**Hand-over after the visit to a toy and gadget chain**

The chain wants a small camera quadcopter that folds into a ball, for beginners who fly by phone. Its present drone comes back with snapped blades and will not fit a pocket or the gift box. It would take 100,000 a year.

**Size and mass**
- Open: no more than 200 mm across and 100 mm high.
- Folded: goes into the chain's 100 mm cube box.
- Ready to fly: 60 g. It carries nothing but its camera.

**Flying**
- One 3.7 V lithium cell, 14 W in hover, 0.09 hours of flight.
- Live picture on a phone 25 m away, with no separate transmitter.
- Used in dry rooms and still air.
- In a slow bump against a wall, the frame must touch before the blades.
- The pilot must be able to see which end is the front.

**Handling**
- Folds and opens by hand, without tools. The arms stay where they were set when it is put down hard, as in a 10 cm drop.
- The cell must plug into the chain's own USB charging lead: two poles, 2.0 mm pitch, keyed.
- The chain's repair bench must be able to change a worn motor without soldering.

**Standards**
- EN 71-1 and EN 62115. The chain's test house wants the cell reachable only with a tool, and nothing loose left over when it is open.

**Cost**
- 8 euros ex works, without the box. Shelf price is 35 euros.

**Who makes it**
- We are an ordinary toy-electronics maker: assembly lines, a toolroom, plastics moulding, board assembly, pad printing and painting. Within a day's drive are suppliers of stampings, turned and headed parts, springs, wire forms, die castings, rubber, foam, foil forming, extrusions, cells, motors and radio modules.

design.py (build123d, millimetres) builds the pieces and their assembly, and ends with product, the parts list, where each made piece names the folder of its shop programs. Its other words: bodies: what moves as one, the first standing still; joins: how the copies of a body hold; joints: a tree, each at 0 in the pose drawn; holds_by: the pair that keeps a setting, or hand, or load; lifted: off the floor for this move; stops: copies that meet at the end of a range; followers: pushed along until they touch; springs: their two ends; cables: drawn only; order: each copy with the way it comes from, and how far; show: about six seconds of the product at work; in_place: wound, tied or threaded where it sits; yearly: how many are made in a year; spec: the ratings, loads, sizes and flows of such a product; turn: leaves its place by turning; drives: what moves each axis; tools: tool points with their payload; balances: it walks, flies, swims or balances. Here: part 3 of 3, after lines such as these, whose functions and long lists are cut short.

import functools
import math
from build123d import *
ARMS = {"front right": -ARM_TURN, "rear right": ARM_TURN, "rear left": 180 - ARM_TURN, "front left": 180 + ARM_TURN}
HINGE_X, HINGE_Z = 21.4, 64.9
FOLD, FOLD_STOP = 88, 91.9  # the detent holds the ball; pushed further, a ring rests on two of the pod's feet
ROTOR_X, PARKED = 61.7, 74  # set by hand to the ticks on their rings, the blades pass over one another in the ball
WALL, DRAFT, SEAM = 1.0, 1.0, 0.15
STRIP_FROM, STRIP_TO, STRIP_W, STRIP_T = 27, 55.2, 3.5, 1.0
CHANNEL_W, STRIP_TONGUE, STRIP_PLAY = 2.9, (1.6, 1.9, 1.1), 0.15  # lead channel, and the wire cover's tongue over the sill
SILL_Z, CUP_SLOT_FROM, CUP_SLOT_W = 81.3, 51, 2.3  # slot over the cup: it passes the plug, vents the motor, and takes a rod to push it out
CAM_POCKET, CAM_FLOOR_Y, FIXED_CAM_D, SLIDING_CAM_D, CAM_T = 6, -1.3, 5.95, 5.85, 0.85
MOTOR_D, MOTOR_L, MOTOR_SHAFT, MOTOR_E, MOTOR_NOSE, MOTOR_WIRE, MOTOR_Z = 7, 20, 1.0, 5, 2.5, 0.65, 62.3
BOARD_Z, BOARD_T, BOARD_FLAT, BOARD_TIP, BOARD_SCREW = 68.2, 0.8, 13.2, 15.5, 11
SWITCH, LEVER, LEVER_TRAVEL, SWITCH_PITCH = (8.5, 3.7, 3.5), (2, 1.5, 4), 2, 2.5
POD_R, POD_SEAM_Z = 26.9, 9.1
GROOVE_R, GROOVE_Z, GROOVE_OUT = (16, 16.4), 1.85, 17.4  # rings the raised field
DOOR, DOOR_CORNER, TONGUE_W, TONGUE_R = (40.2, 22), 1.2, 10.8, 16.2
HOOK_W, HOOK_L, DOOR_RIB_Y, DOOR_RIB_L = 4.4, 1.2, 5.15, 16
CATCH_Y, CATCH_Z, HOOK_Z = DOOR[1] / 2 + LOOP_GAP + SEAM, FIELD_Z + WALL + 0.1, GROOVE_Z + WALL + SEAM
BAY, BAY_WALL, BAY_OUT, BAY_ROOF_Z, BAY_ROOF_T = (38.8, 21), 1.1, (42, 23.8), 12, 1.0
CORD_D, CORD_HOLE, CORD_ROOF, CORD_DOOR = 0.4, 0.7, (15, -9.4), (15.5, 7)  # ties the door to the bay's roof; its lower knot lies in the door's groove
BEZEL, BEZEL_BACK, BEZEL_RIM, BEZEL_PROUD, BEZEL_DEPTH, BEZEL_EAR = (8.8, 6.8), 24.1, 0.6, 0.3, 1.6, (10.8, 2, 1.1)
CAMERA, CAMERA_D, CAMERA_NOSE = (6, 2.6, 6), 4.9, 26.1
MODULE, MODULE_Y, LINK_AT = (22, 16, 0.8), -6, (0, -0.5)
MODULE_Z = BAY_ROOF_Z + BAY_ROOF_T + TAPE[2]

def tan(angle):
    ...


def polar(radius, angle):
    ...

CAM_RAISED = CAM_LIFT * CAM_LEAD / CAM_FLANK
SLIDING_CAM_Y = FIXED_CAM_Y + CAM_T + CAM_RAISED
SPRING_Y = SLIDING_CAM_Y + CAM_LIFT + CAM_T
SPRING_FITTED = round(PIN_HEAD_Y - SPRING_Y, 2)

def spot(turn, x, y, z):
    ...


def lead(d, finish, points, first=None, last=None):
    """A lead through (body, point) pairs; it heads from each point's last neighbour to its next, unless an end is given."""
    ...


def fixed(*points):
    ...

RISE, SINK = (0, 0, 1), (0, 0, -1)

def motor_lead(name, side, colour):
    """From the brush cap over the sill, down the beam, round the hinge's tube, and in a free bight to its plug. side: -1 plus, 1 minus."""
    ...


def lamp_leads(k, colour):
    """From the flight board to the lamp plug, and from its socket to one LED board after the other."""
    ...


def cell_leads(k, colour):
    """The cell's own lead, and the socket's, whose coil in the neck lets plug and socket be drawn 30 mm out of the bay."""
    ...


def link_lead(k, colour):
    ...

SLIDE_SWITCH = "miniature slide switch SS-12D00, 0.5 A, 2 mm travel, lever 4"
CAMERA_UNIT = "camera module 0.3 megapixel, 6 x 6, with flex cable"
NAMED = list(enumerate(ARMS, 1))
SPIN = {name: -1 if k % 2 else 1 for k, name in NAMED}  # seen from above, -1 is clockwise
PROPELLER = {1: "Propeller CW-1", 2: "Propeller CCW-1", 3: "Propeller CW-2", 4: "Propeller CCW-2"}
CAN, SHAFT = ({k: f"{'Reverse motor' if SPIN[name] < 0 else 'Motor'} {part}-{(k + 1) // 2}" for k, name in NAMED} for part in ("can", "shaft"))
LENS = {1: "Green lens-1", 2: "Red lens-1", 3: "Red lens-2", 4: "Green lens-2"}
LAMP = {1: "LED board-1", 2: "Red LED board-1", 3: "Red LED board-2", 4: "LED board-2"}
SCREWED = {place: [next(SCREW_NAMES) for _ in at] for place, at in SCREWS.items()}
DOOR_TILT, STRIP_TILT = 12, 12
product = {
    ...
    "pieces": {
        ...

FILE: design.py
        "Motor plug": {"bought": "Molex Pico-EZmate plug 78172-0002, 2 poles, keyed, 3 A", "material": "PA6", "finish": "black plastic", "grams": 0.02},
        "Switch body": {"bought": SLIDE_SWITCH, "material": "zinc steel", "finish": "zinc steel", "grams": 0.24},
        "Switch lever": {"bought": SLIDE_SWITCH, "material": "pom", "finish": "black plastic", "grams": 0.04},
        "Camera": {"bought": CAMERA_UNIT, "material": "PC", "finish": "#3a3a3c plastic", "grams": 0.3},
        "Camera glass": {"bought": CAMERA_UNIT, "material": "glass", "finish": "#6f86c0 plastic", "grams": 0.01},
        "Wi-Fi module": {"bought": "Wi-Fi video module on its own circuit board, 2.4 GHz, 2.7 to 3.6 V, 0.9 W, serial link, camera socket, wire aerial", "material": "FR4", "finish": "#1d4f9c plastic", "grams": 2.2},
        "Link plug": {"bought": "JST SH plug, 4 poles, keyed", "material": "PA6", "finish": "white plastic", "grams": 0.05},
        "Lamp socket": {"bought": "Molex PicoBlade socket 51047-0200, 2 poles, keyed, 1 A", "material": "PA6", "finish": "white plastic", "grams": 0.09},
        "Lamp plug": {"bought": "Molex PicoBlade plug 51021-0200, 2 poles, keyed, 1 A", "material": "PA6", "finish": "white plastic", "grams": 0.05},
        "Battery": {"bought": "lithium polymer pouch cell 752030, 3.7 V, 350 mAh, 25C, with protection board", "material": "foil pouch, lithium polymer", "finish": "silver foil", "grams": 9.8},
        "Battery plug": {"bought": "battery plug, 2 poles, 2.0 mm pitch, keyed, ribbed grip, solid pins, 9 A", "material": "PA6", "finish": "white plastic", "grams": 0.25},
        "Battery socket": {"bought": "battery socket, 2 poles, 2.0 mm pitch, keyed, solid pins, 9 A", "material": "PA6", "finish": "white plastic", "grams": 0.2},
    },
    "bodies": {
        "frame": ["Hub-1"],
        **{f"{name} arm": [f"Arm-{k}", f"Wire cover-{k}", CAN[k]] for k, name in NAMED},
        **{f"{name} rotor": [SHAFT[k], PROPELLER[k]] for k, name in NAMED},
        **{f"{name} cam": [f"Sliding cam-{k}"] for k, name in NAMED},
        "switch lever": ["Switch lever-1", "Switch cap-1"],
    },
    "joins": [
        *[[CAN[k], f"Arm-{k}", "press"] for k, _ in NAMED],
        *[[f"Wire cover-{k}", f"Arm-{k}", "snap"] for k, _ in NAMED],
        *[[PROPELLER[k], SHAFT[k], "press"] for k, _ in NAMED],
        *[[LAMP[k], LENS[k], "glue"] for k, _ in NAMED],
        *[[f"Motor socket-{k}", "Flight board-1", "solder"] for k, _ in NAMED],
        ["Switch body-1", "Flight board-1", "solder"],
        ["Switch cap-1", "Switch lever-1", "press"],
        ["Strain relief-1", "Flight board-1", "glue"],
        ["Barometer foam-1", "Top cover-1", "glue"],
        ["Foam tape-1", "Lower shell-1", "glue"],
        ["Wi-Fi module-1", "Foam tape-1", "glue"],
        ["Battery pad-1", "Lower shell-1", "glue"],
        ["Lamp socket-1", "Lower shell-1", "glue"],
        ["Battery door-1", "Lower shell-1", "snap"],
        ["Insert-1", "Lower shell-1", "press"],  # pressed in hot, so that the boss melts round its knurls
        # The plugs are held by their sprung contacts
        *[[f"Motor plug-{k}", f"Motor socket-{k}", "press"] for k, _ in NAMED],
        ["Link plug-1", "Wi-Fi module-1", "press"],
        ["Lamp plug-1", "Lamp socket-1", "press"],
        ["Battery plug-1", "Battery socket-1", "press"],
    ],
    "joints": [
        *[{"name": f"{name} fold", "type": "hinge", "on": "frame", "moves": f"{name} arm", "at": spot(ARMS[name], HINGE_X, 0, HINGE_Z), "axis": spot(ARMS[name], 0, 1, 0),
           "range": [0, FOLD_STOP], "lifted": True, "holds_by": [f"Sliding cam-{k}", f"Fixed cam-{k}"]} for k, name in NAMED],
        *[{"name": f"{name} rotor", "type": "hinge", "on": f"{name} arm", "moves": f"{name} rotor", "at": spot(ARMS[name], ROTOR_X, 0, MOTOR_Z), "axis": [0, 0, SPIN[name]]} for name in ARMS],
        *[{"name": f"{name} detent", "type": "slide", "on": f"{name} arm", "moves": f"{name} cam", "at": spot(ARMS[name], HINGE_X, SLIDING_CAM_Y, HINGE_Z), "axis": spot(ARMS[name], 0, 1, 0),
           "range": [-round(CAM_RAISED, 2), round(CAM_FLOOR_Y - SPRING_Y, 2)]} for name in ARMS],
        {"name": "power", "type": "slide", "on": "frame", "moves": "switch lever", "at": [0, 0, BOARD_Z + BOARD_T + SWITCH[2]], "axis": [1, 0, 0], "range": [0, LEVER_TRAVEL]},
    ],
    "stops": [{"joint": f"{name} fold", "at": at, "between": [f"Arm-{k}", stop]} for k, name in NAMED for at, stop in ((0, "Top cover-1"), (FOLD_STOP, "Lower shell-1"))],
    "followers": [{"joint": f"{name} detent", "between": [f"Sliding cam-{k}", f"Fixed cam-{k}"], "toward": -1} for k, name in NAMED],
    "springs": [{"copy": f"Detent spring-{k}", "from": [f"{name} cam", spot(ARMS[name], HINGE_X, SPRING_Y, HINGE_Z)],
                 "to": ["frame", spot(ARMS[name], HINGE_X, SPRING_Y + SPRING_FITTED, HINGE_Z)]} for k, name in NAMED],
    # Direct drive, 0.73 mN m an ampere through 0.7 ohm: 1.05 A and 0.73 mN m in hover; 1.7 A and 28 gf at full throttle.
    # Behind the 0.09 ohm of cell, leads and switches, the four lift about 113 gf on a fresh cell and 98 gf on a half-empty one. The peak is the driver's limit.
    "drives": [{"joint": f"{name} rotor", "by": [CAN[k], SHAFT[k]], "rated": 0.00075, "peak": 0.0012, "speed": 210000, "brake": False} for k, name in NAMED],
    "tools": [{"on": "Camera-1", "at": [0, -CAMERA_NOSE, POD_SEAM_Z], "payload_kg": 0}],
    "balances": True,
    # Rails: CELL, 3.7 V through the 9 A plug, two AWG 22 leads and the 8 A fuse F1: 3.6 A in hover, 7.2 A at full throttle.
    #        VSW, CELL behind the slide switch, 0.4 A. VBAT, CELL behind the main MOSFET Q6, which VSW turns on, so the switch cuts the motors too.
    #        +3V0 from VSW by the step-down converter U4, 0.4 A, steady down to 3.1 V, and over 2.8 V at full throttle on a nearly empty cell: controller, sensors, Wi-Fi module and lights.
    # Motors 1 to 4: VBAT and low-side MOSFETs Q1 to Q4 (5 A steady and 20 A in pulses, with flyback diodes), by the motor's own pair through each hinge to sockets J1 to J4.
    #        A blocked motor would draw 5 A. The controller reads each motor's 20 milliohm shunt, limits it to 1.7 A, and stops all four if one stays at that limit for 0.2 s under 60 % duty.
    # Lights: +3V0 and Q5, 80 mA, by one pair through the lamp plug to the four LED boards. Wi-Fi module: +3V0, ground, TX and RX; the camera hangs on its flex cable.
    # There are no brakes, encoders or fans.
    "cables": [
        *[motor_lead(name, side, colour) for name in ARMS for side, colour in zip((-1, 1), ("white", "black") if SPIN[name] < 0 else ("red", "blue"))],
        *cell_leads(0, "red"), *cell_leads(1, "black"),
        *lamp_leads(0, "red"), *lamp_leads(1, "black"),
        *[link_lead(k, colour) for k, colour in enumerate(("red", "black", "yellow", "white"))],
        lead(0.3, "orange plastic", fixed((0, CAMERA[1] - BEZEL_BACK, POD_SEAM_Z + 2.2), (0, -17.5, MODULE_Z - 0.5), (0, MODULE_Y - 7.8, MODULE_Z + MODULE[2] + 0.5)), (0, 1, 0), (0, 1, 0)),  # camera flex
        lead(0.6, "grey pvc", fixed((-MODULE[0] / 2, -12, MODULE_Z + 0.4), *[(*polar(18.5, a), MODULE_Z + 1.2) for a in (205, 180, 155, 130)]), (-1, 0, 0)),  # aerial, a quarter wave
        # The door's cord, braided nylon, knotted above the bay's roof and under the door; its slack lies beside the cell
        lead(CORD_D, "black plastic", fixed((*CORD_ROOF, BAY_ROOF_Z + BAY_ROOF_T), (*CORD_ROOF, 6), (15, -7.4, 4), (16.5, -1, 3.9), (16.2, 3, 5.2), (15.9, 5.2, 6.6),
                                            (*CORD_DOOR, 4.6), (*CORD_DOOR, GROOVE_Z)), SINK, SINK),
    ],
    "order": [
        {"put": ["Hub-1"]},
        {"put": [f"Hinge nut-{k}" for k, _ in NAMED], "from": RISE, "travel": 10},
        # The spring is loaded only by the last turns of the pin, when the arm already lies between the cheeks.
        *[step for k, name in NAMED for step in (
            {"group": f"{name} arm", "steps": [
                {"put": [f"Arm-{k}"]},
                {"put": [CAN[k], SHAFT[k]], "from": SINK, "travel": 15},
                {"put": [f"Wire cover-{k}"], "turn": {"at": spot(ARMS[name], STRIP_TO, 0, SILL_Z + STRIP_PLAY), "axis": spot(ARMS[name], 0, 1, 0), "angle": -STRIP_TILT},
                 "path": [spot(ARMS[name], -STRIP_TONGUE[0], 0, -STRIP_TONGUE[0] * tan(1.5 * STRIP_TILT)), [0, 0, -25]]},
                {"put": [f"Sliding cam-{k}"], "from": spot(ARMS[name], 0, -1, 0), "travel": 5},
                {"put": [f"Fixed cam-{k}"], "from": spot(ARMS[name], 0, -1, 0), "travel": 5}]},
            {"put": [f"@{name} arm"], "from": RISE, "travel": 25},
            {"put": [f"Detent spring-{k}"], "from": spot(ARMS[name], 0, 1, 0), "travel": 16},
            {"put": [f"Hinge pin-{k}"], "from": spot(ARMS[name], 0, 1, 0), "travel": 22})],
        {"group": "flight board", "steps": [
            {"put": ["Flight board-1"]},
            {"put": [f"Motor socket-{k}" for k, _ in NAMED], "from": RISE, "travel": 4},
            {"put": ["Switch body-1", "Switch lever-1"], "from": RISE, "travel": 6},
            {"put": ["Switch cap-1"], "from": RISE, "travel": 6},
            {"put": ["Strain relief-1"], "in_place": "poured"}]},
        {"put": ["@flight board"], "from": RISE, "travel": 25},
        {"put": SCREWED["board"], "from": RISE, "travel": 10},
        {"put": [f"Motor plug-{k}" for k, _ in NAMED], "from": RISE, "travel": 4},
        {"group": "top cover", "steps": [{"put": ["Top cover-1"]}, {"put": ["Barometer foam-1"], "from": SINK, "travel": 8}]},
        {"put": ["@top cover"], "from": RISE, "travel": 25},
        {"put": SCREWED["cover"], "from": SINK, "travel": 12},
        {"put": ["Upper shell-1"], "from": SINK, "travel": 10},
        {"put": ["Neck screw-1", "Neck screw-2"], "from": SINK, "travel": 42},
        *[{"group": f"{name} light", "steps": [{"put": [LENS[k]]}, {"put": [LAMP[k]], "from": spot(ARMS[name], -1, 0, 0), "travel": 4}]} for k, name in NAMED],
        {"group": "camera", "steps": [{"put": ["Camera bezel-1"]}, {"put": ["Camera-1", "Camera glass-1"], "from": [0, 1, 0], "travel": 5}]},
        {"group": "pod", "steps": [
            {"put": ["Lower shell-1"]},
            {"put": ["Insert-1"], "from": RISE, "travel": 6},
            *[{"put": [f"@{name} light"], "from": RISE, "travel": 10} for name in ARMS],
            {"put": ["Lamp socket-1"], "from": RISE, "travel": 8},
            {"put": ["@camera"], "from": RISE, "travel": 10},
            {"put": ["Foam tape-1"], "from": RISE, "travel": 5},
            {"put": ["Wi-Fi module-1"], "from": RISE, "travel": 5},
            {"put": ["Battery pad-1"], "from": SINK, "travel": 14},
            # These two hang from the neck on their coiled leads, and go in while the pod is held 30 mm below it.
            {"put": ["Link plug-1"], "from": RISE, "travel": 5},
            {"put": ["Lamp plug-1"], "from": [1, 0, 0], "travel": 5}]},
        {"put": ["@pod"], "from": SINK, "travel": 30},
        {"put": SCREWED["pod"], "from": SINK, "travel": 14},
        # The socket already hangs on its leads through the bay's roof, and is plugged together outside the bay; the cell follows on its own leads
        {"group": "connector", "steps": [{"put": ["Battery socket-1"]}, {"put": ["Battery plug-1"], "from": [1, 0, 0], "travel": 5}]},
        {"put": ["@connector"], "from": SINK, "travel": 18},
        {"put": ["Battery-1"], "from": SINK, "travel": 14},
        # The door already hangs on its cord, which was knotted before the pod was closed
        {"put": ["Battery door-1"], "turn": {"at": [0, -TONGUE_R - SEAM, HOOK_Z - SEAM], "axis": [1, 0, 0], "angle": -DOOR_TILT},
         "path": [[0, 2 * HOOK_L, -2 * HOOK_L * tan(DOOR_TILT)], [0, 0, -10]]},
        {"put": ["Door screw-1"], "from": SINK, "travel": 10},
        {"put": list(PROPELLER.values()), "from": SINK, "travel": 8},
    ],
    "show": [
        {"move": {f"{name} fold": FOLD for name in ARMS}, "seconds": 1.4},
        {"move": {f"{name} fold": 0 for name in ARMS}, "seconds": 1.2},
        {"move": {"power": LEVER_TRAVEL}, "seconds": 0.3},
        {"light": True, "seconds": 0.3},
        {"move": {f"{name} rotor": 2880 for name in ARMS}, "seconds": 3, "steady": True},
    ],
    "spec": {"grams": 60, "volts": 3.7, "watts": 14, "run_hours": 0.09,
             "loads": [{"on": CAN[k], "newtons": 0.26, "way": [0, 0, 1], "at": spot(ARMS[name], ROTOR_X, 0, MOTOR_Z)} for k, name in NAMED]},  # full thrust
}
